**Kick-off: in-pipe gas line inspection robot**

Our crews survey steel gas mains for city operators. Many mains have no traps and too little flow for a pig, so today we dig to find corrosion. We need a robot that crawls through a live main and maps metal loss. We will build five a year for our own vans.

**The main**
- 12 inch pipe to ASME B36.10, standard wall and Schedule 20: bore 304.8 to 311.2 mm, wall up to 9.5 mm.
- Bends of 1.5 diameters, lying in any plane. Girth weld beads stand up to 3 mm inside.
- Level runs and slopes to 1 in 20. Risers are excluded.
- Natural gas up to 20 bar. The launch tube is purged before gas enters. It has the pipe's bore and 3.1 m of clear length.

**The job**
- Survey 1.5 km one way in an eight-hour shift.
- Read the whole circumference in one pass, with readings no more than 4 mm apart around the wall.
- Show the operator the way ahead in both directions.

**Handling and safety**
- At most 90 kg complete, with whatever it stands on in the workshop. It must split into loads of at most 35 kg for two people.
- A stop control at either end cuts every motor.
- A loss of power or one dead controller must not leave it locked in the main.
- Crews change worn running gear, and any battery aboard, in the van with hand tools.

**Making it**
- Aim: €80,000 a robot in parts and workshop hours.
- We are a small machine shop with lathes and three-axis mills, and two fitters build each robot. There is no money for injection moulds or casting patterns. Simple moulds and press forms that we can machine ourselves are fine.

**Design reasoning**

## What a 1.5-diameter bend allows

The bend's centreline radius is 457 mm, so its walls lie at 305 and 610 mm. A rigid body 156 mm across can be at most 2√(610² − 461²) ≈ 800 mm long. Two drive units of 334 mm and a 272 mm sensor ring already need 940 mm, so the robot must be a train.

| Choice | Taken | Alternative, and why it loses |
|---|---|---|
| Body | nine bodies, eight joints | one rigid body: 800 mm is too short |
| Supply | batteries on board | tether: 1,500 m at 0.1 kg/m and friction 0.4 drags with 590 N, before any bend |
| Steering | eight parallel pitch joints, two roll joints | two axes at every joint: 16 gearmotors instead of 10 |
| Sensing | magnetic flux leakage | contact ultrasound needs a liquid couplant |
| Ring | twelve segments that fold | fixed ring: at this length it must stay under 294 mm, over 5 mm off the wall |

The order is drive, link, support, link, ring, then the same mirrored. Each end has a camera and wheels, so the robot can return without turning.

With 390 mm between axes across a module and 200 mm across a link, a bend needs asin(195/457) + asin(100/457) = 38° at a joint. The joints give ±60°.

## Reading the wall

Each segment has two 44 × 44 × 10 mm neodymium magnets on a mild steel bar. To bring its share of a 9.5 mm wall, 782 mm², to 1.8 T takes 1.41 mWb. The 44 × 20 mm bar carries that at 1.6 T, and at about 1.8 T beside its screw holes, before leakage.

I estimate a pull of 450 N per segment, but that flux through two 56 × 40 mm pole faces gives Φ²/μ₀A ≈ 700 N, less edge spread. Leakage, field and pull must be worked out together before release. Sliding poles would wear, so each segment runs on two steel rollers that keep the poles 4.5 mm off the wall. Sprung shoes between the poles carry 384 Hall sensors. Sixteen on a 44 mm board is one every 2.75 mm, or 2.9 mm at the wall, and neighbouring shoes overlap.

At each end of the ring the rollers stand in six rows of two, 7 mm apart. A 19 mm roller climbs a square 3 mm bead within 6.9 mm, so only one row climbs at a time. In four rows of three, 4 mm apart, two rows would climb at once and ask 3 × 225 × (1.07 + 0.32) = 940 N, more than the wheels' 880 N peak. The farthest rollers carry their 225 N 45 mm out from the bar, so the nylon ramps have feet 14 mm thick; at 8 mm they would bear 19 MPa all shift. The longest ramps stand at the top and bottom of the ring, out of the plane in which the train bends.

Twelve hooks on a 20° slope fold the ring to 276 mm, or 283 mm over the rollers of a tipped segment, where a bend passes 294 mm.

## Force at each axis

| Axis | Needed | Available |
|---|---|---|
| Wheels, 4 carriers | slope 39 N; ring's drag, taken as 3% of its 5,400 N pull, 162 N; square 3 mm weld, with one row of two rollers climbing, 2 × 225 × 1.07 = 482 N; wheels' drag, 3% of 4 × 470 + 6 × 300 N, 110 N; 793 N in all | 690 N, peak 880 N |
| Pitch | drive and link held level: (5.6 × 0.10 + 7.7 × 0.39) × 9.81 = 35 N·m | 18 × 40/20, less losses: 34 N·m, peak 47 |
| Roll | 59 kg turned in the pipe at friction 0.3: 26 N·m, plus drag from the folded magnets' pull on the wall, not yet worked out | 18 × 52/18, less losses: 50 N·m each, peak 70 |
| Drive arms | 2 springs × 56 × 7 mm = 784 N | 1,800 N screw |
| Support arms | 3 × 94 × 7 mm = 1,974 N | 2,500 N screw |
| Ring | 12 × 450 × tan 20° = 1,970 N, about 2,300 with friction | 2,500 N screw |

**Wheels.** The trailing carriers are limited by torque: 2 × 3.6/0.0185 = 389 N. The leading ones are limited by grip, at 0.55 × 270 N each. The 2:1 bevel pair asks 1.8 N·m of a 3 N·m gearhead. Needle bearings take the pinion's side force, and a belt on each side drives the second axle.

**Pitch.** A double-row bearing carries each pinion, so the gearhead sees torque alone. Key seats leave a 9 mm core in the 15 mm axle. Taken as a 9 × 14 mm flat, it sees about 180 MPa in shear at 47 N·m, which is why the axle is 42CrMo4, with a shear yield near 430 MPa. Fatigue at the key seats is still to be calculated.

**Roll.** A crossed roller bearing, 50 × 66 × 8 mm, carries the hub. Three shells pass 70 N·m through each support module at about 300 N apiece. The ring must fold before a roll: unfolded, its rollers would slide sideways against 12 × 450 × 0.2 × 0.152 = 164 N·m, even at a friction of only 0.2.

**Spread.** Each ball nut pushes its slider through a load washer. In the drive and support modules the motor floats 10 mm on die springs, so the arms follow the bore.

## Pieces for five robots a year

The cost aim and the ban on injection moulds settle most of this. Covers are printed, flat links are laser-cut, and bevel gears are bought.

| Pieces | Material | Process and what it asks |
|---|---|---|
| Bells, bulkheads, nose band | 6061 | turned in two chuckings, then milled and drilled in jigs |
| Decks, brackets, carrier bodies | 6061 | milled in two or three set-ups |
| Arm links, levers, side plates | 7075 | laser-cut; bores finished in a jig or on the mill |
| Tongues, roll hubs | 7075 | turned and milled |
| Shells, shrouds | 5052 | laser-cut and rolled, 2 mm |
| Wheel and pitch axles, roll gears, cams | 42CrMo4 | turned, hobbed or milled; wear faces of gears and cams hardened |
| Drive sliders, post bushes | phosphor bronze | milled; turned |
| Backing bars, poles | mild steel | milled |
| Covers, pods, ramps, shoes, clips | PA12 | nylon powder printing |
| Tyres | polyurethane (TPU), 95 Shore A | moulded on turned hubs |
| Shoe caps | stainless 316 | laser-cut, pressed over a form |

Gearmotors, screws, bearings, slip rings, cameras and battery packs are bought.

## Power and leads

Eight packs of 14.4 V and 5 Ah hold 576 Wh. Five hours under way at about 80 W and three standing at 35 W take 505 Wh. But that allows the wheels only 38 W, and 311 N at 0.1 m/s is 31 W before losses. At an assumed 55% efficiency they draw 57 W, and the shift takes about 600 Wh, more than the packs hold. Stopping at 1.5 km, after 4.2 hours, takes about 545 Wh, which cold or aged packs may not give. Draw and capacity must be measured, and larger packs fitted if they fall short.

All eight module faces share a 56 mm spigot, a clocking dowel and a DE-9 connector, so the harness plugs in as modules meet. At each pitch joint a clip turns the 6 mm harness downward into a hanging loop. Its least radius is estimated at 22 mm, where a flexing lead usually wants 7.5 diameters, 45 mm. A wider loop or a lead rated for 22 mm must be found. A twelve-circuit slip ring crosses each roll joint.

Two stop lines run the length of the train, one through a button at each end. Motor switches close only while both lines are live.

## Gas inside, and the way home

Sealing every joint against 20 bar would need heavy shells and moving seals. The modules are therefore open to the gas and purged with the launch tube. A 2 mm hole vents the room under the camera dome. Boards are varnished and packs potted.

Brakes hold only while fed. With a flat battery the arms go slack, the wheels turn against their shorted motors, and the robot can be towed by a cross bar of its drive arms. If one drive controller hangs, its module is freed and the other pulls. That is about half the force, so the ring folds first.

The boards of the four links and two support modules each have a watchdog too, which cuts their motors and frees their brakes. Without it, a hung board could hold its brakes on until the packs ran flat. The ring's board has none, since a folded ring would then drop on to the wall.

## Building and servicing

Carriers, spreaders, noses and links are built on the bench. Each link goes on its cradle, and modules join outward from the ring with four M5 screws a face. With the cradle off and the top cover and link board lifted, a pod comes away with its pack after two screws and a plug. Drive wheels slide off once the side cover, axle screws, belt, pulleys, arm links and side plate are off; the others unscrew with their stud rollers. The cradles come off before launch.

## Check against the brief

| Target | Verdict |
|---|---|
| 3.1 m launch tube | met: 2,759 mm over the domes |
| 90 kg; loads of 35 kg | met by estimate: 80 kg; ring 29 kg |
| Bore 304.8 to 311.2 mm | met: drive arms span 193 to 334 mm, support arms 161 to 334 mm, ring 276 to 320 mm |
| 1.5-diameter bends | fits by geometry; driving through is to be tested |
| 3 mm weld beads | carriers clear over 3.5 mm; a square bead with the ring down isn't shown: 2 × 225 × 1.07 + 311 = 793 N, over the 690 N steady and within 10% of the 880 N peak; the magnets' pull is to be measured, as above 511 N a segment even the peak falls short, and the ring must lift there; rounded beads to be tested |
| 1 in 20 slope | met by calculation: 39 + 162 + 110 = 311 N of 690 N |
| 1.5 km in eight hours | distance met by calculation: 0.1 m/s × 18,000 s = 1.8 km; charge not shown until measured; a return on it would take about 820 Wh, so the buyer must say if one is needed |
| Readings 4 mm apart, all round | met by calculation on straight pipe: 2.9 mm at the wall; missed in bends, where the ring folds: it needs shorter segments, or the buyer must be asked; if the magnets pull more than 511 N a segment, it also lifts at square beads and leaves wall unread |
| View both ways | a camera and radio at each end; radio range over 1.5 km to be tested |
| Stop at either end | buttons drawn, motor switches not yet; to be tested |
| Not locked in the main | flat battery: brakes release, towing to be tested; hung drive, link or support controller: its watchdog frees its brakes, to be tested; hung ring controller: the ring may be left down, and crosses a square bead only on the wheels' peak; if the magnets pull more than 511 N a segment the bead holds the robot in the main, so the ring needs a second controller, not in the model yet, and this is open until their pull is measured; whether it passes a bend is open until one has been tried with the ring down |
| 20 bar | to be tested, above all the potted cells |
| Tyres and batteries by hand | met: screws and plugs only |
| €80,000 | not costed: parts and hours must be priced before release; served by bought bevel gears, printed covers and repeated faces |

Still open, with what must change:
- The ring's screw has only 8% in hand when folding, and none at 700 N a segment, which would take a flatter cam or a stronger unit.
- With the ring on a square bead, the wheels are 103 N over their steady force and draw on their peak. They need stronger gearmotors.
- A pitch joint lifts a drive and link only within its peak rating. Its bevel pair needs a higher ratio.
- A support motor pushed fully back puts 3 × 94 × 12 = 3,384 N on a unit with a 3,000 N peak. It needs softer springs or a stronger screw, and its static strength needs a test.
- A bead wedges the leading arms, so their spreader must back off while the trailing module pushes. The push this takes has to be calculated.

## Runaway, and a ring left down

With free wheels, a dead robot on a slope would roll, and could strike the launch tube's door or a hand behind it. So a relay shorts each wheel motor when power is lost, and the robot only creeps; its hold on the slope and its drag in a tow have to be tested. The relays are fed straight from the battery rail, so the wheels of a hung drive board still turn freely. Relays and watchdogs sit on the boards, which the model shows bare.

A ring whose controller hangs cannot lift, even where its magnets pull too hard for a square bead. No robot enters a live main before one has been driven over such a bead and through a bend with its ring down, and towed dead.

design.py (build123d, millimetres) builds the pieces and their assembly, and ends with product, the parts list, where each made piece names the folder of its shop programs. Part 1 of 5:

FILE: design.py
"""In-pipe gas line inspection robot: nine bodies on four handling cradles."""

import functools
from contextlib import contextmanager
from itertools import cycle
from math import acos, asin, atan, atan2, cos, degrees, hypot, pi, radians, sin, sqrt, tan

from build123d import *


# ---------------------------------------------------------------- sizes
# The train
AXIS_HEIGHT = 190
FIRST_LINK, LINK_PITCH = 476, 590  # centre of the first link behind the nose face; from link to link
PIVOT = 100  # from a link's centre to each of its pitch axes
LENGTH = 2 * FIRST_LINK + 3 * LINK_PITCH
MODULE_HALF = LINK_PITCH / 2 - PIVOT
PITCH_RANGE, ROLL_RANGE = 60, 180
BODY_R, SKIN = 78, 2
SEAT_R = BODY_R - SKIN
BORE_R, CROWN_R = 311.2 / 2, 304.8 / 2  # 12 inch line pipe to ASME B36.10, Schedule 20 and standard wall

# Module face, the same at all eight joints; lengths count from the pitch axis
FLANGE, FLANGE_R, FACE = 38, 41, 42
SOCKET_R, SOCKET_END, SPIGOT_PLAY = 28, 54, 0.08  # 56 H7/e7 spigot
NECK_R, NECK_FLAT = 38, 37
FACE_SCREW_AT, FACE_SCREW_ANGLES = 48.5, (30, 150, 210, 330)
CONE_END, CONE_R = 66, 62
BELL_IN, SHELL_START, SHELL_LAP = 72, 88, 10
INNER_HALF = MODULE_HALF - BELL_IN
TONGUE_R, TONGUE_LOW, TONGUE_HIGH = 15, 14.5, 33
HARNESS_D, CORES_D, HARNESS_UP, HARNESS_R, BUSH_D = 6, 3.5, 7, 25, 11  # sheathed in the links, six laced cores in the modules
TONGUE_FLOOR, PIN_PRESS = FACE + 3, 0.02  # holes for dowels and pressed axles are reamed so much under size
PIN_ROOM, PIN_SLOT = 0.03, 0.6  # a piece that slips on two dowels: its play
D_SUB_FLANGE, D_SUB_SHELL, D_SUB_BACK, D_SUB_SCREW, D_SUB_MATED = (30.8, 12.5, 1.4), (16.9, 8.4, 6), (19.3, 10.7, 8.5), 12.5, 6.7  # D-sub DE-9 to IEC 60807-3
FACE_WALL_T, FACE_WINDOW, FACE_WINDOW_LOW, FACE_PIN, FACE_PIN_AT = 5, (20.4, 11.8, 3.2), -21, (5, 24), (-14.5, -8)  # the pin clocks a joint before its plug meets
SOCKET_FLOOR = TONGUE_FLOOR + D_SUB_MATED + 2 * D_SUB_FLANGE[2]

# Steering link
LINK_R, DECK_IN, DECK_OUT, COVER_TOP, SHROUD_GAP = 36, 55, 64, 78, 0.3
DECK_R = LINK_R - SKIN
WINDOW_LOW, WINDOW_HIGH, WINDOW_PAST = 2, 48, 5
AXLE_D, AXLE_END, COLLAR_D, MAGNET_SEAT = 15, 62, 19, (6.1, 1)
PITCH_JOURNAL, PITCH_SEAT = 15.01, 27.98  # m5 and N7 for a 6902 bearing
BRACKET_WAY, HARNESS_CLIP, HARNESS_CLIP_SCREW = (38, 9), (78, 26.5), 6.5  # place and depth of the notch for the harness
HARNESS_BEND, HARNESS_BEND_AT, HARNESS_GRIP = 18, (46, 21), 15  # radius and centre of the clip's groove, and half of its angle
HARNESS_EXIT, HARNESS_LEAN, HARNESS_SKEW = HARNESS_UP + 1.5, 25, -0.1  # the harness is potted into its plug at this height, angle and sideways slope
PITCH_KEY, PITCH_KEY_AT, PITCH_KEYWAY, KEY_ANGLES = (5, 18), (23.75, 44, -44), 9.8, (0, 180)  # DIN 6885 keys in pairs
PITCH_MOTOR_UP, PITCH_MOTOR_FACE, PITCH_MOTOR_PCD, PITCH_PILOT, PITCH_SHAFT = 24, 54, 35, 28, (12, 28)
PITCH_MODULE, PITCH_TEETH, PITCH_FACE = 1.5, (20, 40), 10
PITCH_PINION_BACK, PITCH_FLAT = 45, 5
PINION_BEARING, PINION_JOURNAL, PINION_SEAT = (20, 37, 13), 20.01, 36.98  # m5 and N7 for a 3904 bearing on each pitch and roll pinion
HOUSING_R, HOUSING_LIP, HOUSING_EAR, HOUSING_EAR_T, HOUSING_TURN, HOUSING_SPIGOT = 21, 1.5, 26, 5, 60, 25
BRACKET_T, BRACKET_SCREW_X = 8, 21
SHROUD_SCREW_Z = (-50, 26, 50)
BRACKET_AT = PIVOT - PITCH_MOTOR_FACE + BRACKET_T / 2
LINK_BOARD, LINK_BOARD_SCREW, BOSS_H = (60, 228), (21, 72), 2
COVER_SCREW_Y, HOLD_DOWN_Y = 79, 16
COVER_RIBS, COVER_RIB = (19, 26), (2.4, 0.6)
DECK_WINDOW, DECK_WINDOW_AT = (17, 34), (22, 26)
POD_OUT, POD_HALF, POD_HIGH, POD_R, RIM_W, RIM_T = 62, 48, 72, 121, 9, 3
POD_SCREW_Z = (DECK_IN + DECK_OUT) / 2
PACK, PACK_AT, PACK_PLAY = (21.6, 74, 86), 44, 0.3  # four 21700 cells side by side
BOARD_T = 1.6

# Cradle
CRADLE_TOP, CRADLE_LOW, CRADLE_TOP_X, CRADLE_LOW_X = -32, -98, 64, 78
CRADLE_IN, CRADLE_PLATE_T, FLOOR_X = POD_HALF + 0.5, 6, 62
FLOOR_SCREW_X, FLOOR_SCREW_Z, CHEEK_SCREW = (-53, 0, 53), -88, (57, -60)
LEG, LEG_START, LEG_SCREW, CASTER_AT = (82, 36, 32), 26, (38, 10), 90
LEG_ANGLES, CASTER_PLATE, CASTER_SCREW = (0, 180, 90), (34, 1.5), 12.5
CASTER_HIGH, BALL_D, BALL_TRAIL = AXIS_HEIGHT + CRADLE_LOW - LEG[2], 45, 16

# Nose; lengths count from the bezel's face
DOME_R, DOME_FLANGE_R, DOME_SEAT, BEZEL_R, BEZEL_T = 22, 26, 3.5, 37, 6
BEZEL_SCREW_R, CONTACT_D = 31.5, 3.5
CONTACT_HEAD, CONTACT_SHANK = 2.5, 2.5  # depth of the one, diameter of the other
PETAL_FLAT, PETAL_EDGE = (46, 1), (73.5, 25)
PETAL_SCREW_R, PETAL_SCREW_ANGLE, LAMP_R, LAMP_D = 69, 15, 61, 14
BAND_FRONT_R, BAND_R, BAND_IN_R, BAND_START, BAND_END = 76, 80, 65, 31, 55
PORTS, PORT_D, PORT_AT = 12, 17, (BAND_START + BAND_END) / 2
BAND_VENT, BAND_VENT_ANGLES = 2.5, (15, 195)
BAND_SCREW_R, NOSE_WIRE_R = 70.5, 54
CAMERA_THREAD, CAMERA_SEAT, SEAL_GROOVE = 24, 16, (22.7, 24.8, 1.15)
DOME_VENT, DOME_VENT_AT = 2, (0, -18.2)  # the room under the dome is purged and kept at line pressure through it
BULKHEAD_END, BULKHEAD_LAP, BAND_FLOOR = 62, 9, BAND_START + 4
NOSE_BOARD, NOSE_BOARD_SCREW_R, NOSE_BOARD_WAY = (24, 59), 31, (40, 13)  # its radii; place and size of the hole for the camera's and antennas' leads

# Drive module; lengths count from the bezel's face, heights from the axis
DRIVE_PIVOT = FIRST_LINK - PIVOT
DRIVE_SHELL_END, CHASSIS_END = DRIVE_PIVOT - SHELL_START, DRIVE_PIVOT - BELL_IN
DRIVE_SLOT, DRIVE_SHELL_ANGLE, SHELL_SCREW_ANGLE, SHELL_SCREW_IN = 40, 58.5, 30, 4.5
VENT_ANGLE, VENT_START, VENT_END, VENT_DEEP, VENT_SHALLOW, VENT_LAP = 48, 212, 283, -22, 5, 3
CHASSIS_IN, CHASSIS_T, CHASSIS_HIGH = 22.5, 8, 38
CHASSIS_OUT, CHASSIS_MID = CHASSIS_IN + CHASSIS_T, CHASSIS_IN + CHASSIS_T / 2
CHASSIS_FRONT_SCREW, CHASSIS_REAR_SCREW = 32, 47
PRONG_RISE = (268, 276)  # the plate widens ahead of the roll gear's notch, so its prongs have full roots
ARM_BASES, ARM_BASE_R, ARM_LINK, ARM_ANGLE, ARM_LIMITS = (202, 295), 40, 100, 58, (12, 66)  # folded, the loops of lead lie between the rear bar and the carrier
ARM_LINK_W, ARM_LINK_T, ARM_BARS, BAR_D = 11, 5, (22, 50), 8
PUSH_ROD, PUSH_ROD_T, PUSH_PIN_R, TENON, TENON_PLAY = 80, 8, 20.5, 12, 0.2
DRIVE_FLOAT_AT, DRIVE_WEB_AT, DRIVE_WEB_T, WEB_T, WEB_SCREW, DRIVE_SPRING_AT = 138, 76, 12, 8, 32, 27
DRIVE_BOARD, DRIVE_BOARD_AT, DRIVE_BOARD_SCREW, BOARD_FRAME_T = (100, 62), 115, (45, 26), 4
SPREAD_LEAD_D, LEAD_EYE, LEAD_EYE_R = 4, (-15, -46), 4.2  # the spread motor's lead, and its eye on the board's frame
ROLL_MODULE, ROLL_TEETH, BACKLASH = 1.5, (18, 52), 0.1
ROLL_CENTRES = ROLL_MODULE * sum(ROLL_TEETH) / 2
ROLL_MOTOR_AT, ROLL_PLATE_T, ROLL_PLATE_SCREW, ROLL_PINION, ROLL_PINION_BACK = 260, 12, 28, (27, 37), 3  # the pinion's from the motor's face
ROLL_PLATE_PIN, ROLL_PLATE_PIN_DEEP = 20, 9  # two dowels take the pinion's force to the chassis
ROLL_KEY, ROLL_KEY_AT, ROLL_KEY_FLOOR, ROLL_KEYWAY = (4, 20), 16, 3.5, 7.8  # DIN 6885
ROLL_BEARING, ROLL_BEARING_AT, ROLL_BORE_R, BEARING_RING_T, BEARING_NIP = (50, 66, 8), 62, 11.25, 3, 0.2  # the clamped rings stand proud by the nip
ROLL_HUB_END, ROLL_GEAR_SPAN, ROLL_GEAR_SCREW_R, ROLL_RING_SCREW_R = 81, (79, 89), 19, 37.5
STOP_PIN, STOP_PIN_R, STOP_ANGLE, STOP_RING, STOP_RING_T = 4, (33, 38), 90, (28.2, 30.7, 41), 6  # pins in gear and bell; radii of the ring and its tab
STOP_BUTTON, STOP_BUTTON_AT, CHASSIS_WINDOW = (12, 18), 76, 249
SLIP_RING, SLIP_RING_FLANGE, SLIP_RING_SCREW_R, ROTOR, ROTOR_FLAT = (22, 21.3), (44, 2.4), 17.5, (7.8, 9), 3.2
FORK_W, FORK_T, FORK_FOOT, FORK_SCREW = 18, 4, (14, 3), 5
CODE_RING, ENCODER, ENCODER_GAP, ENCODER_SCREW = (48, 60, 1.5), (8, 30, 8), 1, 11  # the head lies over the middle of the ring's track

# Wheel carrier; x runs along it from its middle, y outward, z across
WHEEL_D, WHEEL_W, TYRE_CROWN, HUB_D, HUB_HOLES, HUB_HOLE_R = 37, 13, 1, 29, 8, 11
BELT_LENGTH, BELT_STRETCH, PULLEY_PITCH = 420, 0.8, 18 * 3  # 6 AT3 belts, each stretched to 100 N by the axles' distance
WHEELBASE = (BELT_LENGTH + BELT_STRETCH - PULLEY_PITCH) / 2
CARRIER_HIGH, CARRIER_ROOF, CARRIER_HEAD, CARRIER_SIDE, CARRIER_WAIST = 15, 13, 9.5, 24.5, 71.5
WHEEL_IN, SIDE_T, SIDE_HIGH, SIDE_COVER_T, SIDE_SEAM = 10, 6, 11.5, 8.5, (72, 80)
CARRIER_EARS, CARRIER_EAR_DROP, SIDE_SCREWS = (-71, 22), 17, (-61, 0, 61)
WHEEL_AXLE_D, WHEEL_BEARING_AT, WHEEL_BEVEL_AT, PULLEY_D, BELT_SPAN = 8, WHEEL_IN + WHEEL_W, -7, 16.8, (31, 37)
WHEEL_JOURNAL, PULLEY_RECESS, AXLE_NIP = 7.99, (10, 3), 0.2  # g6: all slides on, and a screw in each end clamps it
WHEEL_BEARING, WHEEL_BEARING_FLANGE, HUB_RECESS = (8, 19, 6), 22, (5.5, 12.8, 0.5)  # F698
WHEEL_SEAT, ROLLER_SEAT = 18.99, 15.96  # for that bearing and a 16 mm stud roller
WHEEL_MODULE, WHEEL_TEETH, WHEEL_FACE, WHEEL_PINION_BACK = 0.8, (15, 30), 4.5, 39.5
GEAR_ROOM_R, GEAR_ROOM_WALL, GEAR_ROOM_GAP = 13, 2, 0.1  # packed with grease, and shut but for the gaps round the axle
NEEDLE_BEARING, NEEDLE_BEARING_AT = (10, 14, 10), (13.5, 24)  # HK 1010, from the front axle
NEEDLE_SEAT = 13.97  # R6, as a drawn cup needs in light alloy
WHEEL_MOTOR_FACE, WHEEL_PLATE, WHEEL_PLATE_SCREW, WHEEL_MOTOR_SCREW, WHEEL_PILOT = -49.5, (35, 22, 6), 13.6, 6.7, 14
BAY_END, BAY_SIDE, BAY_FLOOR, BAY_CORNER = 68.5, 18.8, 11.3, 3.1
WHEEL_KEYS = {"hub": (10, 16.5), "bevel": (16, 1.5)}  # DIN 6885, 2 wide: length and place
WHEEL_KEYWAY, WHEEL_KEY_FLOOR, WHEEL_COLLAR_D, PULLEY_FLAT, PLUG_T = (2, 5), 2.8, 11, 3.3, 1.9
WHEEL_AXLE = (WHEEL_BEARING_AT + WHEEL_BEARING[2], BELT_SPAN[1] + 0.2 - PULLEY_RECESS[1] - AXLE_NIP)  # to a pulley's seat and to its end
PLATE_SCREWS, PLATE_PINS = [(-38, 0), (38, 0)], [(-48, 0), (48, 0)]  # under the side covers
LID_T, LID_SCREW, CLIP_AT, CLIP_FOOT = 1, (30, 21.7), 62, 2
LID_LEADS, LID_LEAD_D = ((-42, -14), (40, 14)), 7.5  # the motor's and the sensor's
CLIP_LEADS = ((5, -15), (5, -8), (5, 12))  # diameter and place of the roll motor's three leads: power, brake and encoder

# Spreader: ball screw drive, its springs and load washer
SPREAD_MOTOR, SPREAD_MOTOR_PCD, SPREAD_PILOT, SCREW_D, SCREW_LEAD = (32, 84), 26, 20, 10, 2
NUT_FLANGE, NUT_T, NUT_D, NUT_SCREW_R, LOAD_WASHER_T, SLIDER_T, SLIDER_BOSS = 36, 5, 19.5, 14.5, 4, 10, 4
DIE_SPRING, GIVE, BUSH_FLANGE, FLOAT_SCREW = (10.2, 20, 49), 10, (15, 1), (8, 60)  # the spring as fitted, and how far the motor floats against it
PILLAR_R, PILLAR_ANGLES, PILLAR_D, PILLAR_STUD, ROD_D = 43.5, (90, 210, 330), 10, 22, 8
PILLAR_FLATS, ROD_FLATS, RING_ROD_FLATS, ROD_HEAD_D, ROD_BUSH_D = (20, 32), (18, 6), 10, 12, 10
GUIDE_SCREW, GUIDE_SCREW_HOLE = (4, SLIDER_T + LOAD_WASHER_T), 4.2  # its shoulder
ARM_BOARD_R, ARM_BOARD_SCREW_R, ARM_BOARD_BOSS, SPACER = 37, 33, 4, 5
COIL_R, RING_COIL_AT, SUPPORT_COIL_AT, DRIVE_COIL_AT = 8, (11, -24), (23, -14), (-12, 26)  # each load washer's lead is coiled to follow the stroke
WORKING_GIVE = GIVE / 2  # braced, the springs are half squeezed

# Support module; lengths count from its middle
SUPPORT_ANGLES, SUPPORT_SLOT, SUPPORT_SLOT_R, SUPPORT_SHELL_ANGLE = (30, 150, 270), 29.5, 42, 37
SUPPORT_SCREW_ANGLES = (-30, 0, 30)  # across each end of a shell
SPIDER_T, HINGE_R, HINGE_D = 14, 54, 6
HINGE_AT = -INNER_HALF + SPIDER_T / 2
ARM_BOARD_UP = SPIDER_T + ARM_BOARD_BOSS
SUPPORT_ARM, SUPPORT_CROSS, SUPPORT_ANGLE, SUPPORT_LIMITS = 224, 104, 21.5, (2, 25)
SPINE_T, SPINE_HIGH, CHEEK_SPAN, CHEEK_SCREWS, CHEEK_T = 14, 17, (48, 204), ((66, 0), (192, 0)), 13.5
LEVER_FOOT_R, LEVER_CROSS, LEVER, LEVER_W, LEVER_IN = 35, 110, 194, 14, 21
ODOMETER_RING = (17, 26, 1)

# Sensor ring; lengths count from its middle, a segment's heights from the underside of its bar
SEGMENTS, RING_D, RING_LIMITS = 12, 284, (276, 320)  # over the shoes
RING_ANGLES = range(0, 360, 360 // SEGMENTS)
GUIDE_R, GUIDE_IN_R, GUIDE_T, POST_AT, POST, POST_BUSH = 88, 64, 20, 71, (10, 70), (14, 40, 18)  # the bush is long, as the hook draws a folded segment off centre
POST_SLOT = (11, 10.05)  # long along the train, so the posts find their bushes and a segment can rock
POST_SPRING, POST_WIRE, POST_POCKET = 14.2, 1.1, (15, 10)
STAR_ROOT, STAR_R, FINGER, RING_WEB_AT, RING_TURN = 58, 91.5, (4.5, 11.5), 27, 15  # its pillars stand between the segments
CAM_ROLLER, CAM_ROLLER_R, CAM_ROLLER_AT, CAM_ANGLE = (10, 6), 86, -40, 20
CAM_T, CAM_RAIL, CAM_END, CAM_SCREWS, CAM_HEEL = 8, 9.5, 4, (20, 32), (52, 6)
BAR_HALF, BAR_W, BAR_HIGH, SHOE_TOP = 82, 44, 20, 45
SEGMENT_R = RING_D / 2 - SHOE_TOP
MAGNET, POLE_W, POLE_TOP, POLE_STEP, POLE_LEAD = (44, 10, 44), 56, 39, (4, 34), 3
POLE_IN = BAR_HALF - MAGNET[0]
RAMP_SCREW, RAMP_FOOT, RAMP_TOP, RAMP_FLAT, RAMP_OUT, RAMP_ANGLE = (11, 10), 8, 39.3, -1, 9, 25  # the foot's depth under its screws' heads; flat and nose count from the roller's axle
RAMP_HEAD = (8.2, 6)  # the heads are sunk, so the foot is 14 thick
RAMP_PANEL, RAMP_PANEL_Y = (10, 40, 1), 26
RAMP_ROLLER, RAMP_PIN = (19, 12), (6, 32)  # NATR 6 yoke roller
RAMP_ROLLERS = {"Ramp": 92, "Second ramp": 99, "Third ramp": 113, "Fourth ramp": 127, "Fifth ramp": 120, "Sixth ramp": 106}  # six rows, 7 apart, so that two at a time climb a girth weld; the longest lie out of a bend's plane
SHOE_SPINE, SHOE_WING, SHOE_PLAY, SHOE_LEAD, SHOE_DROPS = 5, 17.6, 0.6, 30, (6.2, 4.5)  # degrees round the pipe; the chamfers' angle and depths
SHOE_SPRING, SHOE_WIRE, SHOE_TRAVEL, SHOE_PRESSED = (12, 18), 1, 6, 1.5  # the wall pushes the shoes in so far
SHOE_CAP_T, SHOE_GUIDE, SHOE_GUIDE_HOLE, SHOE_SLOT = 0.5, (22, -7.5), 6.6, (6, 4.3)
HALL_BOARD, HALL_BOARD_AT, HALL_TILT, HALL_DEPTH, HALL_CHIP, HALL_SOCKET = (21, 44), 17.5, 7.9, 4.7, 1.9, 17.5

# Sockets on the boards
LINK_SOCKETS = {"harness": (-21, 27), "motor": (-21, -34), "pack": (-21, -17)}  # each again, turned half round
DRIVE_SOCKETS = {"harness": (43, 0), "nose": (-12, 0), "upper wheels": (-29, 22), "lower wheels": (-29, -22), "roll motor": (29, -22), "roll encoder": (31, 15), "gas sensor": (29, 25),
                 "spread motor": (-3, -19), "computer": (-9, 19), "load washer": (7, 20), "stop button": (43, 16)}
ARM_SOCKETS = {"harness in": (0, -12), "harness out": (0, 24), "spread motor": (-24, -8), "load washer": (21, -11)}  # their plugs stand clear of the motor's tail
ARM_SOCKET_R, PLUG_HIGH = 24, 17.6  # a Micro-Fit plug, mated
NOSE_SOCKET_R, NOSE_TRUNK = (39, 53), (-43, 0)
NOSE_SOCKETS = {"lamps": range(30, 360, 60), "contacts": (60, 120, 300), "coil": (240,)}  # angles on the inner circle; the range sensors' are on the outer

PITCHES = {2: 0.4, 3: 0.5, 4: 0.7, 5: 0.8, 6: 1}
CLEAR = {2: 2.4, 3: 3.4, 4: 4.5, 5: 5.5}
SUNK_HEAD = 2.24  # ISO 10642 head, in diameters


# ---------------------------------------------------------------- linkages
def polar(r, angle):
    return r * cos(radians(angle)), r * sin(radians(angle))


def drive_slider_at(angle):
    """Place of the drive module's slider when its links stand at this angle."""
    back, up = polar(ARM_BARS[1], angle)
    return ARM_BASES[1] - back - sqrt(PUSH_ROD**2 - (ARM_BASE_R + up - PUSH_PIN_R) ** 2)


def support_slider_at(angle):
    """Place of the levers' feet when the support arms stand at this angle."""
    back, up = polar(SUPPORT_CROSS, angle)
    return HINGE_AT + back + sqrt(LEVER_CROSS**2 - (HINGE_R + up - LEVER_FOOT_R) ** 2)


def cam_roller_at(across):
    """Place of the ring's cam rollers in a segment when the ring measures this much across."""
    out = (across - RING_D) / 2
    return CAM_ROLLER_AT + out / tan(radians(CAM_ANGLE)), CAM_ROLLER_R - SEGMENT_R - out


DRIVE_BRACED = degrees(asin((sqrt(BORE_R**2 - (WHEEL_IN + WHEEL_W / 2) ** 2) - WHEEL_D / 2 - CARRIER_EAR_DROP - ARM_BASE_R) / ARM_LINK))  # with the wheels on the wall
SUPPORT_BRACED = degrees(asin((sqrt(BORE_R**2 - (SPINE_T / 2 + WHEEL_W / 2) ** 2) - WHEEL_D / 2 - HINGE_R) / SUPPORT_ARM))
SUPPORT_WEB_AT = support_slider_at(SUPPORT_LIMITS[1]) - SLIDER_T / 2 - SLIDER_BOSS - WEB_T
FLOAT_ROOM = DIE_SPRING[2] + BUSH_FLANGE[1] + WEB_T  # from a floating motor's face to the seat of its springs
SUPPORT_ROD_AT = SUPPORT_WEB_AT + WEB_T
SUPPORT_STOP_AT = support_slider_at(SUPPORT_LIMITS[0]) + SLIDER_T / 2
SUPPORT_PILLAR, RING_PILLAR = SUPPORT_WEB_AT + INNER_HALF - SPIDER_T, INNER_HALF - RING_WEB_AT - WEB_T
SUPPORT_ROD, RING_ROD = INNER_HALF - SUPPORT_ROD_AT, INNER_HALF + RING_WEB_AT
SUPPORT_ROD_HEAD = INNER_HALF - SUPPORT_STOP_AT

# ---------------------------------------------------------------- frames and hole patterns
X, Y, Z = Vector(1, 0, 0), Vector(0, 1, 0), Vector(0, 0, 1)
FLIP = Rot(180, 0, 0)
LOW = (Align.CENTER, Align.CENTER, Align.MIN)


def facing(point, z_dir, x_dir=None):
    return Location(Plane(point, x_dir=x_dir, z_dir=z_dir))


ALONG = facing((0, 0, 0), Y, -X)  # a module's frame: z along the train, y up
SIDE = facing((0, 0, 0), -X, Z)  # an arm's frame within it: x along the train, y outward


def on_top(points, z):
    return [Pos(x, y, z) for x, y in points]


def below(points, z):
    return [Pos(x, y, z) * FLIP for x, y in points]


def circle_of(r, angles):
    return [polar(r, a) for a in angles]


def corners(x, y):
    return [(x, y), (-x, y), (-x, -y), (x, -y)]


def radial(r, angles, z):
    return [Rot(0, 0, a) * Pos(r, 0, z) * Rot(0, 90, 0) for a in angles]


def sunk_by(places, depth):
    return [p * Pos(0, 0, -depth) for p in places]


DIAGONALS, SIXTHS = (45, 135, 225, 315), range(0, 360, 60)
SHELL_ANGLES = (SHELL_SCREW_ANGLE, -SHELL_SCREW_ANGLE, 180 + SHELL_SCREW_ANGLE, 180 - SHELL_SCREW_ANGLE)
PILLARS = circle_of(PILLAR_R, PILLAR_ANGLES)
CABLE_WAYS = circle_of(HARNESS_R, PILLAR_ANGLES)
RING_PILLARS, RING_WAYS = (circle_of(r, [a + RING_TURN for a in PILLAR_ANGLES]) for r in (PILLAR_R, HARNESS_R))
DRIVE_SPRINGS = [(0, s * DRIVE_SPRING_AT) for s in (1, -1)]
SPREAD_MOTOR_SCREWS = circle_of(SPREAD_MOTOR_PCD / 2, DIAGONALS)
NUT_SCREWS = circle_of(NUT_SCREW_R, (0, 180))
ARM_BOARD_SCREWS = circle_of(ARM_BOARD_SCREW_R, SUPPORT_ANGLES)
GEARHEAD_SCREWS, HOUSING_SCREWS = circle_of(PITCH_MOTOR_PCD / 2, DIAGONALS), circle_of(HOUSING_EAR, (0, 180))
WHEEL_MOTOR_SCREWS = [(WHEEL_MOTOR_SCREW, WHEEL_MOTOR_SCREW), (-WHEEL_MOTOR_SCREW, -WHEEL_MOTOR_SCREW)]
BOARD_SCREWS = [(DRIVE_BOARD_AT + x, y) for x, y in corners(*DRIVE_BOARD_SCREW)]
WEB_SCREWS = [(DRIVE_WEB_AT + DRIVE_WEB_T / 2, s * WEB_SCREW) for s in (1, -1)]
ROLL_PLATE_SCREWS, ROLL_PLATE_PINS = ([(ROLL_MOTOR_AT + ROLL_PLATE_T / 2, s * y) for s in (1, -1)] for y in (ROLL_PLATE_SCREW, ROLL_PLATE_PIN))
ROLL_PLATE_PIN_SEATS = [(CHASSIS_OUT - ROLL_CENTRES, y, ROLL_PLATE_T / 2) for _, y in ROLL_PLATE_PINS]
D_SUB_SCREWS = [(s * D_SUB_SCREW, HARNESS_UP) for s in (1, -1)]
SLIP_RING_AT, SLIP_RING_SCREWS = ROLL_GEAR_SPAN[1] + SPACER, circle_of(SLIP_RING_SCREW_R, (90, 270))
ROTOR_END = SLIP_RING_AT + SLIP_RING_FLANGE[1] + ROTOR[1]
FORK_AT = DRIVE_PIVOT - ROTOR_END + 0.5
FORK_SCREWS = [(FORK_AT - 5, s * FORK_SCREW) for s in (1, -1)]
ENCODER_FACE, TRACK_R = DRIVE_PIVOT - ROLL_GEAR_SPAN[1] - CODE_RING[2] - ENCODER_GAP, (CODE_RING[0] + CODE_RING[1]) / 4
ENCODER_SCREWS = [facing((ENCODER_FACE - ENCODER[0], s * ENCODER_SCREW, CHASSIS_T / 2), X) for s in (1, -1)]
LID_SCREWS, CLIP_SCREWS = [LID_SCREW, (-LID_SCREW[0], -LID_SCREW[1])], [(CLIP_AT, s * LID_SCREW[1]) for s in (1, -1)]
NOSE_BOARD_SCREWS = circle_of(NOSE_BOARD_SCREW_R, DIAGONALS)
PETAL_SCREWS = circle_of(PETAL_SCREW_R, (PETAL_SCREW_ANGLE, -PETAL_SCREW_ANGLE))
CONTACTS = circle_of(BEZEL_SCREW_R - 1, [a + 30 for a in SIXTHS])
COVER_SCREWS = [(0, s * COVER_SCREW_Y) for s in (1, -1)]
HOLD_DOWNS = [(0, s * HOLD_DOWN_Y) for s in (1, -1)]
LEG_SCREWS = [(LEG_SCREW[0], s * LEG_SCREW[1]) for s in (1, -1)]
CASTER_SCREWS = [(CASTER_AT + x, y) for x, y in corners(CASTER_SCREW, CASTER_SCREW)]
RAMP_SCREWS = [facing((BAR_HALF, RAMP_SCREW[0], s * RAMP_SCREW[1]), X) for s in (1, -1)]
SHOE_GUIDES = [facing((s * SHOE_GUIDE[0], BAR_HIGH, s * SHOE_GUIDE[1]), Y, X) for s in (1, -1)]
PETAL_SLOPE = atan2(PETAL_EDGE[1] - PETAL_FLAT[1], PETAL_EDGE[0] - PETAL_FLAT[0])
LAMP = facing((LAMP_R, 0, PETAL_FLAT[1] + (LAMP_R - PETAL_FLAT[0]) * tan(PETAL_SLOPE)), (sin(PETAL_SLOPE), 0, -cos(PETAL_SLOPE)), Y)
PETAL_LAMPS = {"Side petal": (30, -30), "Top petal": (0,)}


# ---------------------------------------------------------------- features
def turned(points, arc=360, mode=Mode.ADD):
    """Revolves a section of (radius, height) points about z; a part of a turn lies evenly about +x."""
    with BuildSketch(Plane.XZ.rotated((0, 0, -arc / 2 if arc < 360 else 0))) as section:
        Polygon(*points, align=None)
    revolve(section.sketch, Axis.Z, arc, mode=mode)


def sleeve(inner, outer, low, high, edge=0.0, mode=Mode.ADD):
    """A turned ring or disc, its outer edges broken."""
    rim = [(outer - edge, low), (outer, low + edge), (outer, high - edge), (outer - edge, high)] if edge else [(outer, low), (outer, high)]
    turned([(inner, low), *rim, (inner, high)], mode=mode)


def slab(points, low, high, plane=Plane.XY, radius=0.0, mode=Mode.ADD):
    """Extrudes a polygon between two heights over a plane."""
    with BuildSketch(plane.offset(low)) as outline:
        Polygon(*points, align=None)
        if radius:
            fillet(outline.vertices(), radius)
    extrude(outline.sketch, high - low, dir=plane.z_dir, mode=mode)


def block(x0, x1, y0, y1, low, high, plane=Plane.XY, radius=0.0, mode=Mode.ADD):
    slab([(x0, y0), (x1, y0), (x1, y1), (x0, y1)], low, high, plane, radius, mode)


def cut_holes(places, section):
    tool = Solid.revolve(Face(Wire.make_polygon([(r, 0, z) for r, z in section])), 360, Axis.Z)
    with Locations(*places):
        add(tool, mode=Mode.SUBTRACT)


def holes(places, d, depth, blind=False):
    """Plain holes, or threads that run through; a blind one ends in the drill's point."""
    cut_holes(places, [(0, 0), (d / 2, 0), (d / 2, -depth), (0, -depth - 0.3 * d * blind)])


def hole_and_slot(hole, slot, pin, thickness):
    """Seats for two dowels in a plate; the slot points at the hole."""
    holes(on_top([hole], thickness), pin + PIN_ROOM, thickness)
    with BuildSketch() as long_hole, Locations(slot):
        SlotCenterToCenter(PIN_SLOT, pin + PIN_ROOM, rotation=degrees(atan2(slot[1] - hole[1], slot[0] - hole[0])))
    extrude(long_hole.sketch, amount=thickness, mode=Mode.SUBTRACT)


def tapped(places, d, depth):
    """Blind threads, drilled three pitches deeper."""
    core, floor = (d - PITCHES[d]) / 2, depth + 3 * PITCHES[d]
    cut_holes(places, [(0, 0), (d / 2, 0), (d / 2, -depth), (core, -depth), (core, -floor), (0, -floor - 0.6 * core)])


def countersunk(places, d, depth):
    head, hole = SUNK_HEAD * d / 2, CLEAR[d] / 2
    cut_holes(places, [(0, 0), (head, 0), (hole, hole - head), (hole, -depth), (0, -depth)])


def inside_corners(sketch):
    """The re-entrant corners of a sketch, where a cutter leaves its radius."""
    found = []
    for face in sketch.faces():
        for corner in face.vertices():
            ring = [Vector(corner) + Vector(*polar(0.1, a)) for a in range(7, 360, 30)]
            if sum(face.is_inside(p) for p in ring) > 6:
                found.append(corner)
    return found


def keyway(width, reach, low, high, plane=Plane.XY):
    """A broached keyway toward the plane's x."""
    block(0, reach, -width / 2, width / 2, low, high, plane, mode=Mode.SUBTRACT)


def key_seat(width, length, floor, at, angle=0):
    """A milled seat for a parallel key in the side of a shaft, at this angle from +x."""
    with BuildSketch(Plane.YZ.rotated((0, 0, angle)).offset(floor)) as seat:
        with Locations((0, at)):
            SlotOverall(length, width, rotation=90)
    extrude(seat.sketch, width, mode=Mode.SUBTRACT)


def about_bore(points, top, start, end, mode=Mode.ADD):
    """Revolves a section of a segment about the pipe's axis, from one angle to another; the wall touches the height top."""
    axis = Axis((0, top - CROWN_R, 0), X)
    with BuildSketch() as section:
        Polygon(*points, align=None)
    revolve(section.sketch.rotate(axis, start), axis, end - start, mode=mode)


def flatted(d, flat, low, high, mode=Mode.ADD):
    """A round shaft or bore with one flat, toward +x."""
    with BuildSketch(Plane.XY.offset(low)) as section:
        Circle(d / 2)
        with Locations((flat + d / 2, 0)):
            Rectangle(d, d, mode=Mode.SUBTRACT)
    extrude(section.sketch, high - low, mode=mode)


def hex_socket(across, top, depth):
    slab(circle_of(across / sqrt(3), SIXTHS), top - depth, top, mode=Mode.SUBTRACT)


def half_tooth(module, teeth, r, backlash):
    """Half the angle that an involute tooth of 20 degrees takes up at radius r."""
    pitch, pressure = module * teeth / 2, radians(20)
    at = acos(min(1, pitch * cos(pressure) / r))
    return (pi * module / 2 - backlash) / (2 * pitch) + tan(pressure) - pressure - tan(at) + at


def spur_teeth(module, teeth, low, high):
    """Cuts the gaps of a spur gear with a tooth on +x."""
    pitch, step = module * teeth / 2, 360 / teeth
    root = pitch - 1.25 * module
    flank = [(r, step / 2 - degrees(half_tooth(module, teeth, r, BACKLASH))) for r in (root + 0.35 * module, pitch, pitch + 1.1 * module)]
    foot = flank[0][1] - degrees(0.2 * module / root)
    with BuildSketch(Plane.XY.offset(low)) as gap:
        with BuildLine():
            for side in (1, -1):
                ThreePointArc(*[polar(r, side * a) for r, a in flank])
            Polyline(polar(*flank[0]), polar(root, foot), polar(root, -foot), polar(flank[0][0], -flank[0][1]))
            Polyline(polar(*flank[-1]), (pitch + 1.3 * module, 0), polar(flank[-1][0], -flank[-1][1]))
        make_face()
    cutter = Solid.extrude(gap.sketch.face(), Z * (high - low))
    with Locations(*[Rot(0, 0, (k + 0.5) * step) for k in range(teeth)]):
        add(cutter, clean=False, mode=Mode.SUBTRACT)


def bevel_blank(module, teeth, mate, width, back, hub):
    """A straight bevel gear's blank, with its apex at the origin and its back toward +z."""
    along, out, reach = bevel_cone(module, teeth, mate)
    small, tip, root = 1 - width / reach, along * reach + out * module, along * reach - out * 1.6 * module
    turned([(0, root.Z * small), (root.X * small, root.Z * small), (tip.X * small, tip.Z * small), (tip.X, tip.Z), (root.X, root.Z), (hub, root.Z), (hub, back), (0, back)])


def bevel_cone(module, teeth, mate):
    cone = atan(teeth / mate)
    return Vector(sin(cone), 0, cos(cone)), Vector(cos(cone), 0, -sin(cone)), module * hypot(teeth, mate) / 2


def bevel_teeth(module, teeth, mate, width, phase):
    """Cuts its gaps; phase 0 has a gap on +x, 0.5 a tooth."""
    along, out, reach = bevel_cone(module, teeth, mate)
    virtual = teeth / along.Z
    pitch = module * virtual / 2
    flank = [(r, pi / virtual - half_tooth(module, virtual, r, 0.1 * module)) for r in (pitch + k * module for k in (-1.25, -0.1, 1.3))]
    gap = [along * reach + out * (r * cos(a) - pitch) + Y * (s * r * sin(a)) for s, side in ((1, flank), (-1, flank[::-1])) for r, a in side]
    inner, outer = ([p * f for p in gap] for f in (0.98 - width / reach, 1.02))
    walls = [inner, outer, *[[inner[k - 1], inner[k], outer[k], outer[k - 1]] for k in range(len(gap))]]
    cutter = Solid(Shell([Face(Wire.make_polygon(wall)) for wall in walls]))
    with Locations(*[Rot(0, 0, (k + phase) * 360 / teeth) for k in range(teeth)]):
        add(cutter, clean=False, mode=Mode.SUBTRACT)


# ---------------------------------------------------------------- standard parts
def shank(d, length):
    return [(0, -length), (0.38 * d, -length), (d / 2, 0.12 * d - length)]


def make_cap_screw(d, length):
    head, key = {2: (3.8, 1.5), 3: (5.5, 2.5), 4: (7, 3), 5: (8.5, 4)}[d]
    with BuildPart() as screw:
        turned([*shank(d, length), (d / 2, 0), (head / 2, 0), (head / 2, 0.9 * d), (head / 2 - 0.1 * d, d), (0, d)])
        hex_socket(key, d, 0.55 * d)
    return screw.part


def make_countersunk_screw(d, length):
    with BuildPart() as screw:
        turned([*shank(d, length), (d / 2, (1 - SUNK_HEAD) * d / 2), (SUNK_HEAD * d / 2, 0), (0, 0)])
        hex_socket({3: 2, 4: 2.5}[d], 0, 0.44 * d)
    return screw.part


def make_button_screw(d, length):
    with BuildPart() as screw:
        turned([*shank(d, length), (d / 2, 0), (0.95 * d, 0), (0.95 * d, 0.08 * d), (0.86 * d, 0.22 * d), (0.39 * d, 0.55 * d), (0, 0.55 * d)])
        hex_socket({3: 2, 4: 2.5, 5: 3}[d], 0.55 * d, 0.35 * d)
    return screw.part


def make_flanged_screw(d, length):
    with BuildPart() as screw:
        turned([*shank(d, length), (d / 2, 0), (1.175 * d, 0), (1.175 * d, 0.18 * d), (0.9 * d, 0.2 * d), (0.39 * d, 0.55 * d), (0, 0.55 * d)])
        hex_socket(2.5, 0.55 * d, 0.35 * d)
    return screw.part


def make_tapping_screw(d, length):
    r = d / 2
    with BuildPart() as screw:
        turned([(0, -length), (0.2 * r, -length), (r, 1.6 * r - length), (r, 0), (1.88 * r, 0), (1.88 * r, 0.97 * r), (1.28 * r, 1.65 * r), (0, 1.65 * r)])
        for x, y in ((r, 0.4), (0.4, r)):
            block(-x, x, -y, y, 0.8 * r, 2 * r, mode=Mode.SUBTRACT)
    return screw.part


def make_shoulder_screw():
    shoulder = ARM_LINK_T + 0.4
    with BuildPart() as screw:
        turned([*shank(4, 6), (2, 0), (2.485, 0), (2.485, shoulder), (4.5, shoulder), (4.5, shoulder + 2), (4, shoulder + 2.5), (0, shoulder + 2.5)])
        hex_socket(2.5, shoulder + 2.5, 2)
    return screw.part


def make_dowel(d, length):
    with BuildPart() as pin:
        sleeve(0, d / 2, 0, length, d / 10)
    return pin.part


def make_key(width, length):
    with BuildPart() as key:
        with BuildSketch():
            SlotOverall(length, width)
        extrude(amount=width)
    return key.part


def make_ring(inner, outer, width, flange=0):
    """A bearing's ring, a magnet or a coil, standing on z = 0."""
    with BuildPart() as ring:
        sleeve(inner / 2, outer / 2, 0, width, 0.2)
        if flange:
            sleeve(inner / 2, flange / 2, 0, CARRIER_SIDE - WHEEL_BEARING_AT)
    return ring.part


def make_flanged_bush(inner, outer, length, flange):
    """Its flange stands on z = 0"""
    with BuildPart() as bush:
        sleeve(inner / 2 + 0.025, outer / 2 + 0.02, BUSH_FLANGE[1] - length, 0, 0.2)
        sleeve(inner / 2 + 0.025, flange / 2, 0, BUSH_FLANGE[1])
    return bush.part


def make_spring(outer, wire, length):
    with BuildPart() as spring:
        sleeve(outer / 2 - wire, outer / 2, 0, length)
    return spring.part


def make_snap_bush(hole, wall):
    """Lines a cable's way through a wall that stands on z = 0. Slit open, it goes round the threaded cable; its split end snaps behind the wall"""
    r = hole / 2
    with BuildPart() as bush:
        turned([(r - 1, -2), (r - 0.2, -2), (r + 0.4, -0.6), (r + 0.4, -0.2), (r - 0.1, -0.2), (r - 0.1, wall), (r + 1, wall), (r + 1, wall + 1), (r - 0.5, wall + 1), (r - 1, wall)])
        for x, y in ((hole, 0.8), (0.8, hole)):
            block(-x, x, -y, y, -2, 5, mode=Mode.SUBTRACT)
        block(0, hole, -0.8, 0.8, 5, wall + 1, mode=Mode.SUBTRACT)
    return bush.part


def make_grommet(hole, sheet):
    """For a sheet that stands on z = 0"""
    r = hole / 2
    with BuildPart() as grommet:
        turned([(r - 1, -1), (r + 0.3, -1), (r + 0.8, 0), (r, 0), (r, sheet), (r + 0.8, sheet), (r + 0.3, sheet + 1), (r - 1, sheet + 1)])
    return grommet.part


def make_guide_screw():
    """Tightens on its shoulder"""
    r, top = GUIDE_SCREW[0] / 2 - 0.01, GUIDE_SCREW[1]
    with BuildPart() as screw:
        turned([*shank(3, 4.5), (1.5, 0), (r, 0), (r, top), (3, top), (3, top + 2.6), (2.6, top + 3), (0, top + 3)])
        hex_socket(2, top + 3, 2)
    return screw.part


def make_float_screw():
    """The drive module's motor floats on its shoulder"""
    r, top = FLOAT_SCREW[0] / 2 - 0.01, FLOAT_SCREW[1]
    with BuildPart() as screw:
        turned([*shank(6, 9.5), (3, 0), (r, 0), (r, top), (6.5, top), (6.5, top + 5), (6, top + 5.5), (0, top + 5.5)])
        hex_socket(4, top + 5.5, 3.3)
    return screw.part


def make_dome_seal():
    with BuildPart() as seal:
        Torus(23.75, 0.75)
    return seal.part


def make_gearmotor(d, length, pilot, shaft, screws, thread):
    """Gearhead, motor, brake and encoder behind the mounting face, z = 0"""
    r, gearhead = d / 2, 0.55 * length
    with BuildPart() as case:
        turned([(0, -length), (r - 1.5, -length), (r - 0.5, 1 - length), (r - 0.5, -gearhead), (r, -gearhead), (r, 0), (pilot / 2 - 0.02, 0), (pilot / 2 - 0.02, 2), (0, 2)])
        holes([Pos(0, 0, 2)], shaft + 0.1, 14)
        holes(on_top(screws, 0), thread, 2.5 * thread + 1)
    return case.part


def make_motor_shaft(d, length, flat, shoulder):
    """The end of its flat takes the pinion's thrust"""
    with BuildPart() as shaft:
        sleeve(0, d / 2, -11.9, shoulder)
        flatted(d, flat, shoulder, length)
    return shaft.part


def make_roll_motor_shaft():
    with BuildPart() as shaft:
        sleeve(0, PITCH_SHAFT[0] / 2 - 0.005, -11.9, PITCH_SHAFT[1], 0.3)
        sleeve(0, PITCH_SHAFT[0] / 2 + 1.5, 2.1, ROLL_PINION_BACK - 0.1)  # its circlip
        key_seat(*ROLL_KEY, ROLL_KEY_FLOOR, ROLL_KEY_AT)
    return shaft.part


def make_ball_screw(length):
    with BuildPart() as screw:
        sleeve(0, SCREW_D / 2, -11.9, length, 0.5)
    return screw.part

def make_ball_nut():
    with BuildPart() as nut:
        sleeve(SCREW_D / 2 + 0.05, NUT_FLANGE / 2, 0, NUT_T, 0.3)
        sleeve(SCREW_D / 2 + 0.05, NUT_D / 2, NUT_T, NUT_T + 21)
        holes(on_top(NUT_SCREWS, NUT_T), 3, NUT_T)
    return nut.part


def make_load_washer():
    """Between nut and slider, on the side that bears the load"""
    with BuildPart() as washer:
        with BuildSketch():
            Circle(NUT_FLANGE / 2)
            Circle(SPREAD_PILOT / 2, mode=Mode.SUBTRACT)
            with Locations(*NUT_SCREWS):
                Circle(2.25, mode=Mode.SUBTRACT)
        extrude(amount=LOAD_WASHER_T)
    return washer.part


def make_pitch_pinion():
    """Its hub runs in a bearing of its own, so the gearhead takes torque alone"""
    shoulder = PITCH_MOTOR_FACE - BRACKET_T - HOUSING_LIP - PINION_BEARING[2]
    with BuildPart() as gear:
        bevel_blank(PITCH_MODULE, *PITCH_TEETH, PITCH_FACE, PITCH_PINION_BACK, PINION_JOURNAL / 2)
        sleeve(0, 11.8, shoulder - 1, shoulder)
        flatted(PITCH_SHAFT[0] + 0.02, PITCH_FLAT + 0.01, 0, PITCH_PINION_BACK, Mode.SUBTRACT)
        bevel_teeth(PITCH_MODULE, *PITCH_TEETH, PITCH_FACE, 0.5)
    return gear.part


def make_pitch_wheel():
    back = DECK_IN - PITCH_MOTOR_UP
    with BuildPart() as gear:
        bevel_blank(PITCH_MODULE, *PITCH_TEETH[::-1], PITCH_FACE, back - 1, 16)
        sleeve(0, 12, TONGUE_HIGH - PITCH_MOTOR_UP, back - 1)
        sleeve(0, COLLAR_D / 2, back - 1, back)
        holes([Pos(0, 0, back)], PITCH_JOURNAL + 0.01, back)
        for angle in KEY_ANGLES:
            keyway(PITCH_KEY[0], PITCH_KEYWAY, 0, back, Plane.XY.rotated((0, 0, angle)))
        bevel_teeth(PITCH_MODULE, *PITCH_TEETH[::-1], PITCH_FACE, 0)
    return gear.part


def make_wheel_pinion():
    with BuildPart() as gear:
        bevel_blank(WHEEL_MODULE, *WHEEL_TEETH, WHEEL_FACE, WHEEL_PINION_BACK, NEEDLE_BEARING[0] / 2 - 0.005)
        flatted(4.02, 1.51, WHEEL_PINION_BACK - 12, WHEEL_PINION_BACK, Mode.SUBTRACT)
        bevel_teeth(WHEEL_MODULE, *WHEEL_TEETH, WHEEL_FACE, 0.5)
    return gear.part


def make_wheel_bevel():
    """Its boss reaches past the pinion's tip, for a long key"""
    with BuildPart() as gear:
        bevel_blank(WHEEL_MODULE, *WHEEL_TEETH[::-1], WHEEL_FACE, WHEEL_IN, 7)
        sleeve(0, 7, WHEEL_BEVEL_AT, WHEEL_IN)
        holes([Pos(0, 0, WHEEL_IN)], WHEEL_AXLE_D, WHEEL_IN - WHEEL_BEVEL_AT)
        keyway(*WHEEL_KEYWAY, WHEEL_BEVEL_AT, WHEEL_IN)
        bevel_teeth(WHEEL_MODULE, *WHEEL_TEETH[::-1], WHEEL_FACE, 0)
    return gear.part


def make_pulley():
    low, top = WHEEL_AXLE[0], BELT_SPAN[1] + 0.2
    with BuildPart() as pulley:
        sleeve(0, HUB_RECESS[0], low, BELT_SPAN[0] - 0.2)
        sleeve(0, PULLEY_D / 2, BELT_SPAN[0] - 0.2, top)
        flatted(WHEEL_AXLE_D + 0.02, PULLEY_FLAT + 0.02, low, top, Mode.SUBTRACT)
        holes([Pos(0, 0, top)], *PULLEY_RECESS)
    return pulley.part


def make_belt():
    with BuildPart() as belt:
        with BuildSketch(Plane.XY.offset(BELT_SPAN[0])):
            SlotCenterToCenter(WHEELBASE, PULLEY_D + 2)
            SlotCenterToCenter(WHEELBASE, PULLEY_D, mode=Mode.SUBTRACT)
        extrude(amount=BELT_SPAN[1] - BELT_SPAN[0])
    return belt.part


def make_roller_stud():
    with BuildPart() as stud:
        turned([*shank(5, 5), (2.5, 0), (4.5, 0), (4.5, 12.1), (5.7, 12.1), (5.7, 13), (0, 13)])
        hex_socket(3, 13, 3)
    return stud.part


def make_cam_roller_stud():
    top = CAM_ROLLER[1] + 0.8
    with BuildPart() as stud:
        turned([*shank(5, FINGER[1] - FINGER[0]), (2.5, 0), (3.6, 0), (3.6, top), (4.4, top), (4.4, top + 0.7), (0, top + 0.7)])
        hex_socket(3, top + 0.7, 3)
    return stud.part


def make_caster_stem():
    half = CASTER_PLATE[0] / 2
    with BuildPart() as stem:
        block(-half, half, -half, half, 0, CASTER_PLATE[1], radius=4)
        turned([(0, 0), (11, 0), (11, 3.9), (4, 3.9), (4, 14), (0, 14)])
        holes(on_top(corners(CASTER_SCREW, CASTER_SCREW), CASTER_PLATE[1]), CLEAR[4], CASTER_PLATE[1])
    return stem.part


def make_caster_ball():
    with BuildPart() as ball:
        with Locations(Pos(BALL_TRAIL, 0, CASTER_HIGH - BALL_D / 2) * Rot(0, 60, 0)):
            Sphere(BALL_D / 2)
            Torus(BALL_D / 2, 0.6, mode=Mode.SUBTRACT)
        turned([(0, 4), (11, 4), (12.5, 6), (12.5, 20), (8, 30), (0, 30)])
        holes([Pos(0, 0, 4) * FLIP], 8.1, 10.1)
    return ball.part


def make_caster_fork():
    trail, r = 14, 21
    with BuildPart() as fork:
        sleeve(0, 13, 4, 15, 2)
        for side in (1, -1):
            slab([(-12, 12), (14, 12), (trail + 7, CASTER_HIGH - r), (trail + 3, CASTER_HIGH - r + 6), (trail - 6, CASTER_HIGH - r + 5)], side * 10 - 1.2, side * 10 + 1.2, Plane.XZ)
        with Locations(Pos(trail, 0, CASTER_HIGH - r) * Rot(90, 0, 0)):
            add(make_dowel(2 * r, 16).moved(Pos(0, 0, -8)))
            Cylinder(4, 27)
        slab([(8, 12), (32, 12), (42, 36), (39.5, 37), (30, 15), (8, 15)], -9, 9, Plane.XZ)
        holes([Pos(0, 0, 4) * FLIP], 8.1, 10.1)
    return fork.part


def make_battery_pack():
    with BuildPart() as pack:
        with BuildSketch(Plane.XZ):
            SlotOverall(PACK[2], PACK[0], rotation=90)
        extrude(amount=PACK[1] / 2, both=True)
    return pack.part


def make_computer():
    with BuildPart() as computer:
        block(-DRIVE_BOARD[0] / 2, DRIVE_BOARD[0] / 2, -DRIVE_BOARD[1] / 2, DRIVE_BOARD[1] / 2, 0, BOARD_FRAME_T + BOARD_T, radius=3)
        block(-40, 30, -29, 29, BOARD_FRAME_T + BOARD_T, 26, radius=3)
        block(30, DRIVE_BOARD[0], -16, 16, 0, 26, mode=Mode.SUBTRACT)
        holes(on_top(corners(*DRIVE_BOARD_SCREW), 26), CLEAR[3], 26)
    return computer.part


def make_camera():
    with BuildPart() as camera:
        turned([(0, -10), (5, -9.2), (9, -7), (11, -4), (11, 4), (CAMERA_THREAD / 2, 5), (CAMERA_THREAD / 2, CAMERA_SEAT), (17, CAMERA_SEAT), (17, 34), (0, 34)])
    return camera.part


def make_dome():
    with BuildPart() as dome:
        with BuildSketch(Plane.XZ):
            with BuildLine():
                Polyline((DOME_R, DOME_SEAT), (DOME_FLANGE_R, DOME_SEAT), (DOME_FLANGE_R, BEZEL_T), (DOME_R - 2.5, BEZEL_T), (DOME_R - 2.5, DOME_SEAT))
                for r in (DOME_R, DOME_R - 2.5):
                    CenterArc((0, DOME_SEAT), r, 270, 90)
                Line((0, DOME_SEAT - DOME_R), (0, DOME_SEAT - DOME_R + 2.5))
            make_face()
        revolve(axis=Axis.Z)
    return dome.part


def make_lamp():
    with BuildPart() as lamp:
        turned([(0, -6), (LAMP_D / 2, -6), (LAMP_D / 2, 0), (LAMP_D / 2 - 1, 0), (2, -2), (2, -1.2), (0, -0.8)])
    return lamp.part


def make_range_sensor():
    r = PORT_D / 2 - 0.05
    with BuildPart() as sensor:
        turned([(0, -11), (r, -11), (r, -0.6), (r - 1.2, -0.6), (r - 1.2, -1.4), (0, -1.4)])
    return sensor.part


def make_antenna():
    with BuildPart() as antenna:
        turned([(PETAL_SCREW_R - 1, 22.5), (PETAL_SCREW_R + 1, 22.5), (PETAL_SCREW_R + 1, 25), (PETAL_SCREW_R - 1, 25)], 21)
    return antenna.part


def make_roll_encoder():
    """It lies in a notch of the chassis plate, and reads toward +x"""
    long, wide, high = ENCODER
    middle = TRACK_R - CHASSIS_IN
    with BuildPart() as head:
        block(ENCODER_FACE - long, ENCODER_FACE, -wide / 2, wide / 2, middle - high / 2, middle + high / 2)
        holes(sunk_by(ENCODER_SCREWS, -long), CLEAR[3], long)
        holes(sunk_by(ENCODER_SCREWS, -long), 5.8, 3.5)
    return head.part


def make_slip_ring():
    """The stator, with its flange on z = 0"""
    with BuildPart() as stator:
        sleeve(0, SLIP_RING[0] / 2, -SLIP_RING[1], 0, 0.5)
        sleeve(0, SLIP_RING_FLANGE[0] / 2, 0, SLIP_RING_FLANGE[1])
        holes([Pos(0, 0, SLIP_RING_FLANGE[1])], ROTOR[0] + 0.1, 14)
        holes(on_top(SLIP_RING_SCREWS, SLIP_RING_FLANGE[1]), CLEAR[3], SLIP_RING_FLANGE[1])
    return stator.part


def make_slip_ring_rotor():
    top = SLIP_RING_FLANGE[1]
    with BuildPart() as rotor:
        sleeve(0, ROTOR[0] / 2, top - 13.9, top + 1)
        flatted(ROTOR[0], ROTOR_FLAT, top + 1, top + ROTOR[1])
    return rotor.part


def d_shape(wide, high, low, top, mode=Mode.ADD):
    """The keyed outline of a D-sub shell."""
    foot = wide / 2 - high * tan(radians(10))
    slab([(wide / 2, high / 2), (-wide / 2, high / 2), (-foot, -high / 2), (foot, -high / 2)], low, top, radius=0.3 * high, mode=mode)


def make_d_sub(plug):
    """Its flange lies on z = 0 and floats on two bushes; its back is potted"""
    (wide, high, thick), (x, y, deep) = D_SUB_FLANGE, D_SUB_SHELL
    with BuildPart() as connector:
        block(-wide / 2, wide / 2, -high / 2, high / 2, 0, thick, radius=1.5)
        block(-D_SUB_BACK[0] / 2, D_SUB_BACK[0] / 2, -D_SUB_BACK[1] / 2, D_SUB_BACK[1] / 2, -D_SUB_BACK[2], 0, radius=3)
        if plug:
            d_shape(x + 1, y + 0.8, thick, thick + deep)
            d_shape(x, y, thick, thick + deep, Mode.SUBTRACT)
        else:
            d_shape(x - 0.5, y - 0.4, thick, thick + deep)
        holes(on_top(circle_of(D_SUB_SCREW, (0, 180)), thick), 3.2, thick)
    return connector.part


def make_gas_sensor():
    with BuildPart() as sensor:
        block(4, 34, -8, 8, BAY_SIDE - 6.5, BAY_SIDE, radius=2)
    return sensor.part


def make_stop_button():
    """Flush with the bell's cone"""
    r = STOP_BUTTON[0] / 2 - 0.05
    with BuildPart() as button:
        turned([(0, -STOP_BUTTON[1]), (r, -STOP_BUTTON[1]), (r, -0.3), (r - 1.5, -0.3), (r - 1.5, -0.8), (0, -0.8)])
    return button.part


# ---------------------------------------------------------------- module face
FACE_SOCKET = Pos(0, HARNESS_UP, SOCKET_FLOOR) * Rot(0, 180, 0)
NECK = [(SOCKET_R, FACE + 0.5), (SOCKET_R + 0.5, FACE), (NECK_R - 0.5, FACE), (NECK_R, FACE + 0.5)]
BELL = [(CONE_R, CONE_END), (BODY_R, SHELL_START), (SEAT_R, SHELL_START), (SEAT_R, SHELL_START + SHELL_LAP - 0.5), (SEAT_R - 0.5, SHELL_START + SHELL_LAP),
        (SEAT_R - 6, SHELL_START + SHELL_LAP), (SEAT_R - 6, SHELL_START - 3), (CONE_R - 1.5, BELL_IN)]


def neck_screws():
    """Flats and holes for the four radial screws of a module face."""
    for angle in FACE_SCREW_ANGLES:
        block(NECK_FLAT, NECK_R + 1, -12, 12, FACE, SOCKET_END, Plane.XY.rotated((0, 0, angle)), mode=Mode.SUBTRACT)
    holes(radial(NECK_FLAT, FACE_SCREW_ANGLES, FACE_SCREW_AT), CLEAR[5], 10)


def plug_window(low, high, foot=HARNESS_UP - FACE_WINDOW[1] / 2):
    block(-FACE_WINDOW[0] / 2, FACE_WINDOW[0] / 2, foot, HARNESS_UP + FACE_WINDOW[1] / 2, low, high, radius=FACE_WINDOW[2], mode=Mode.SUBTRACT)
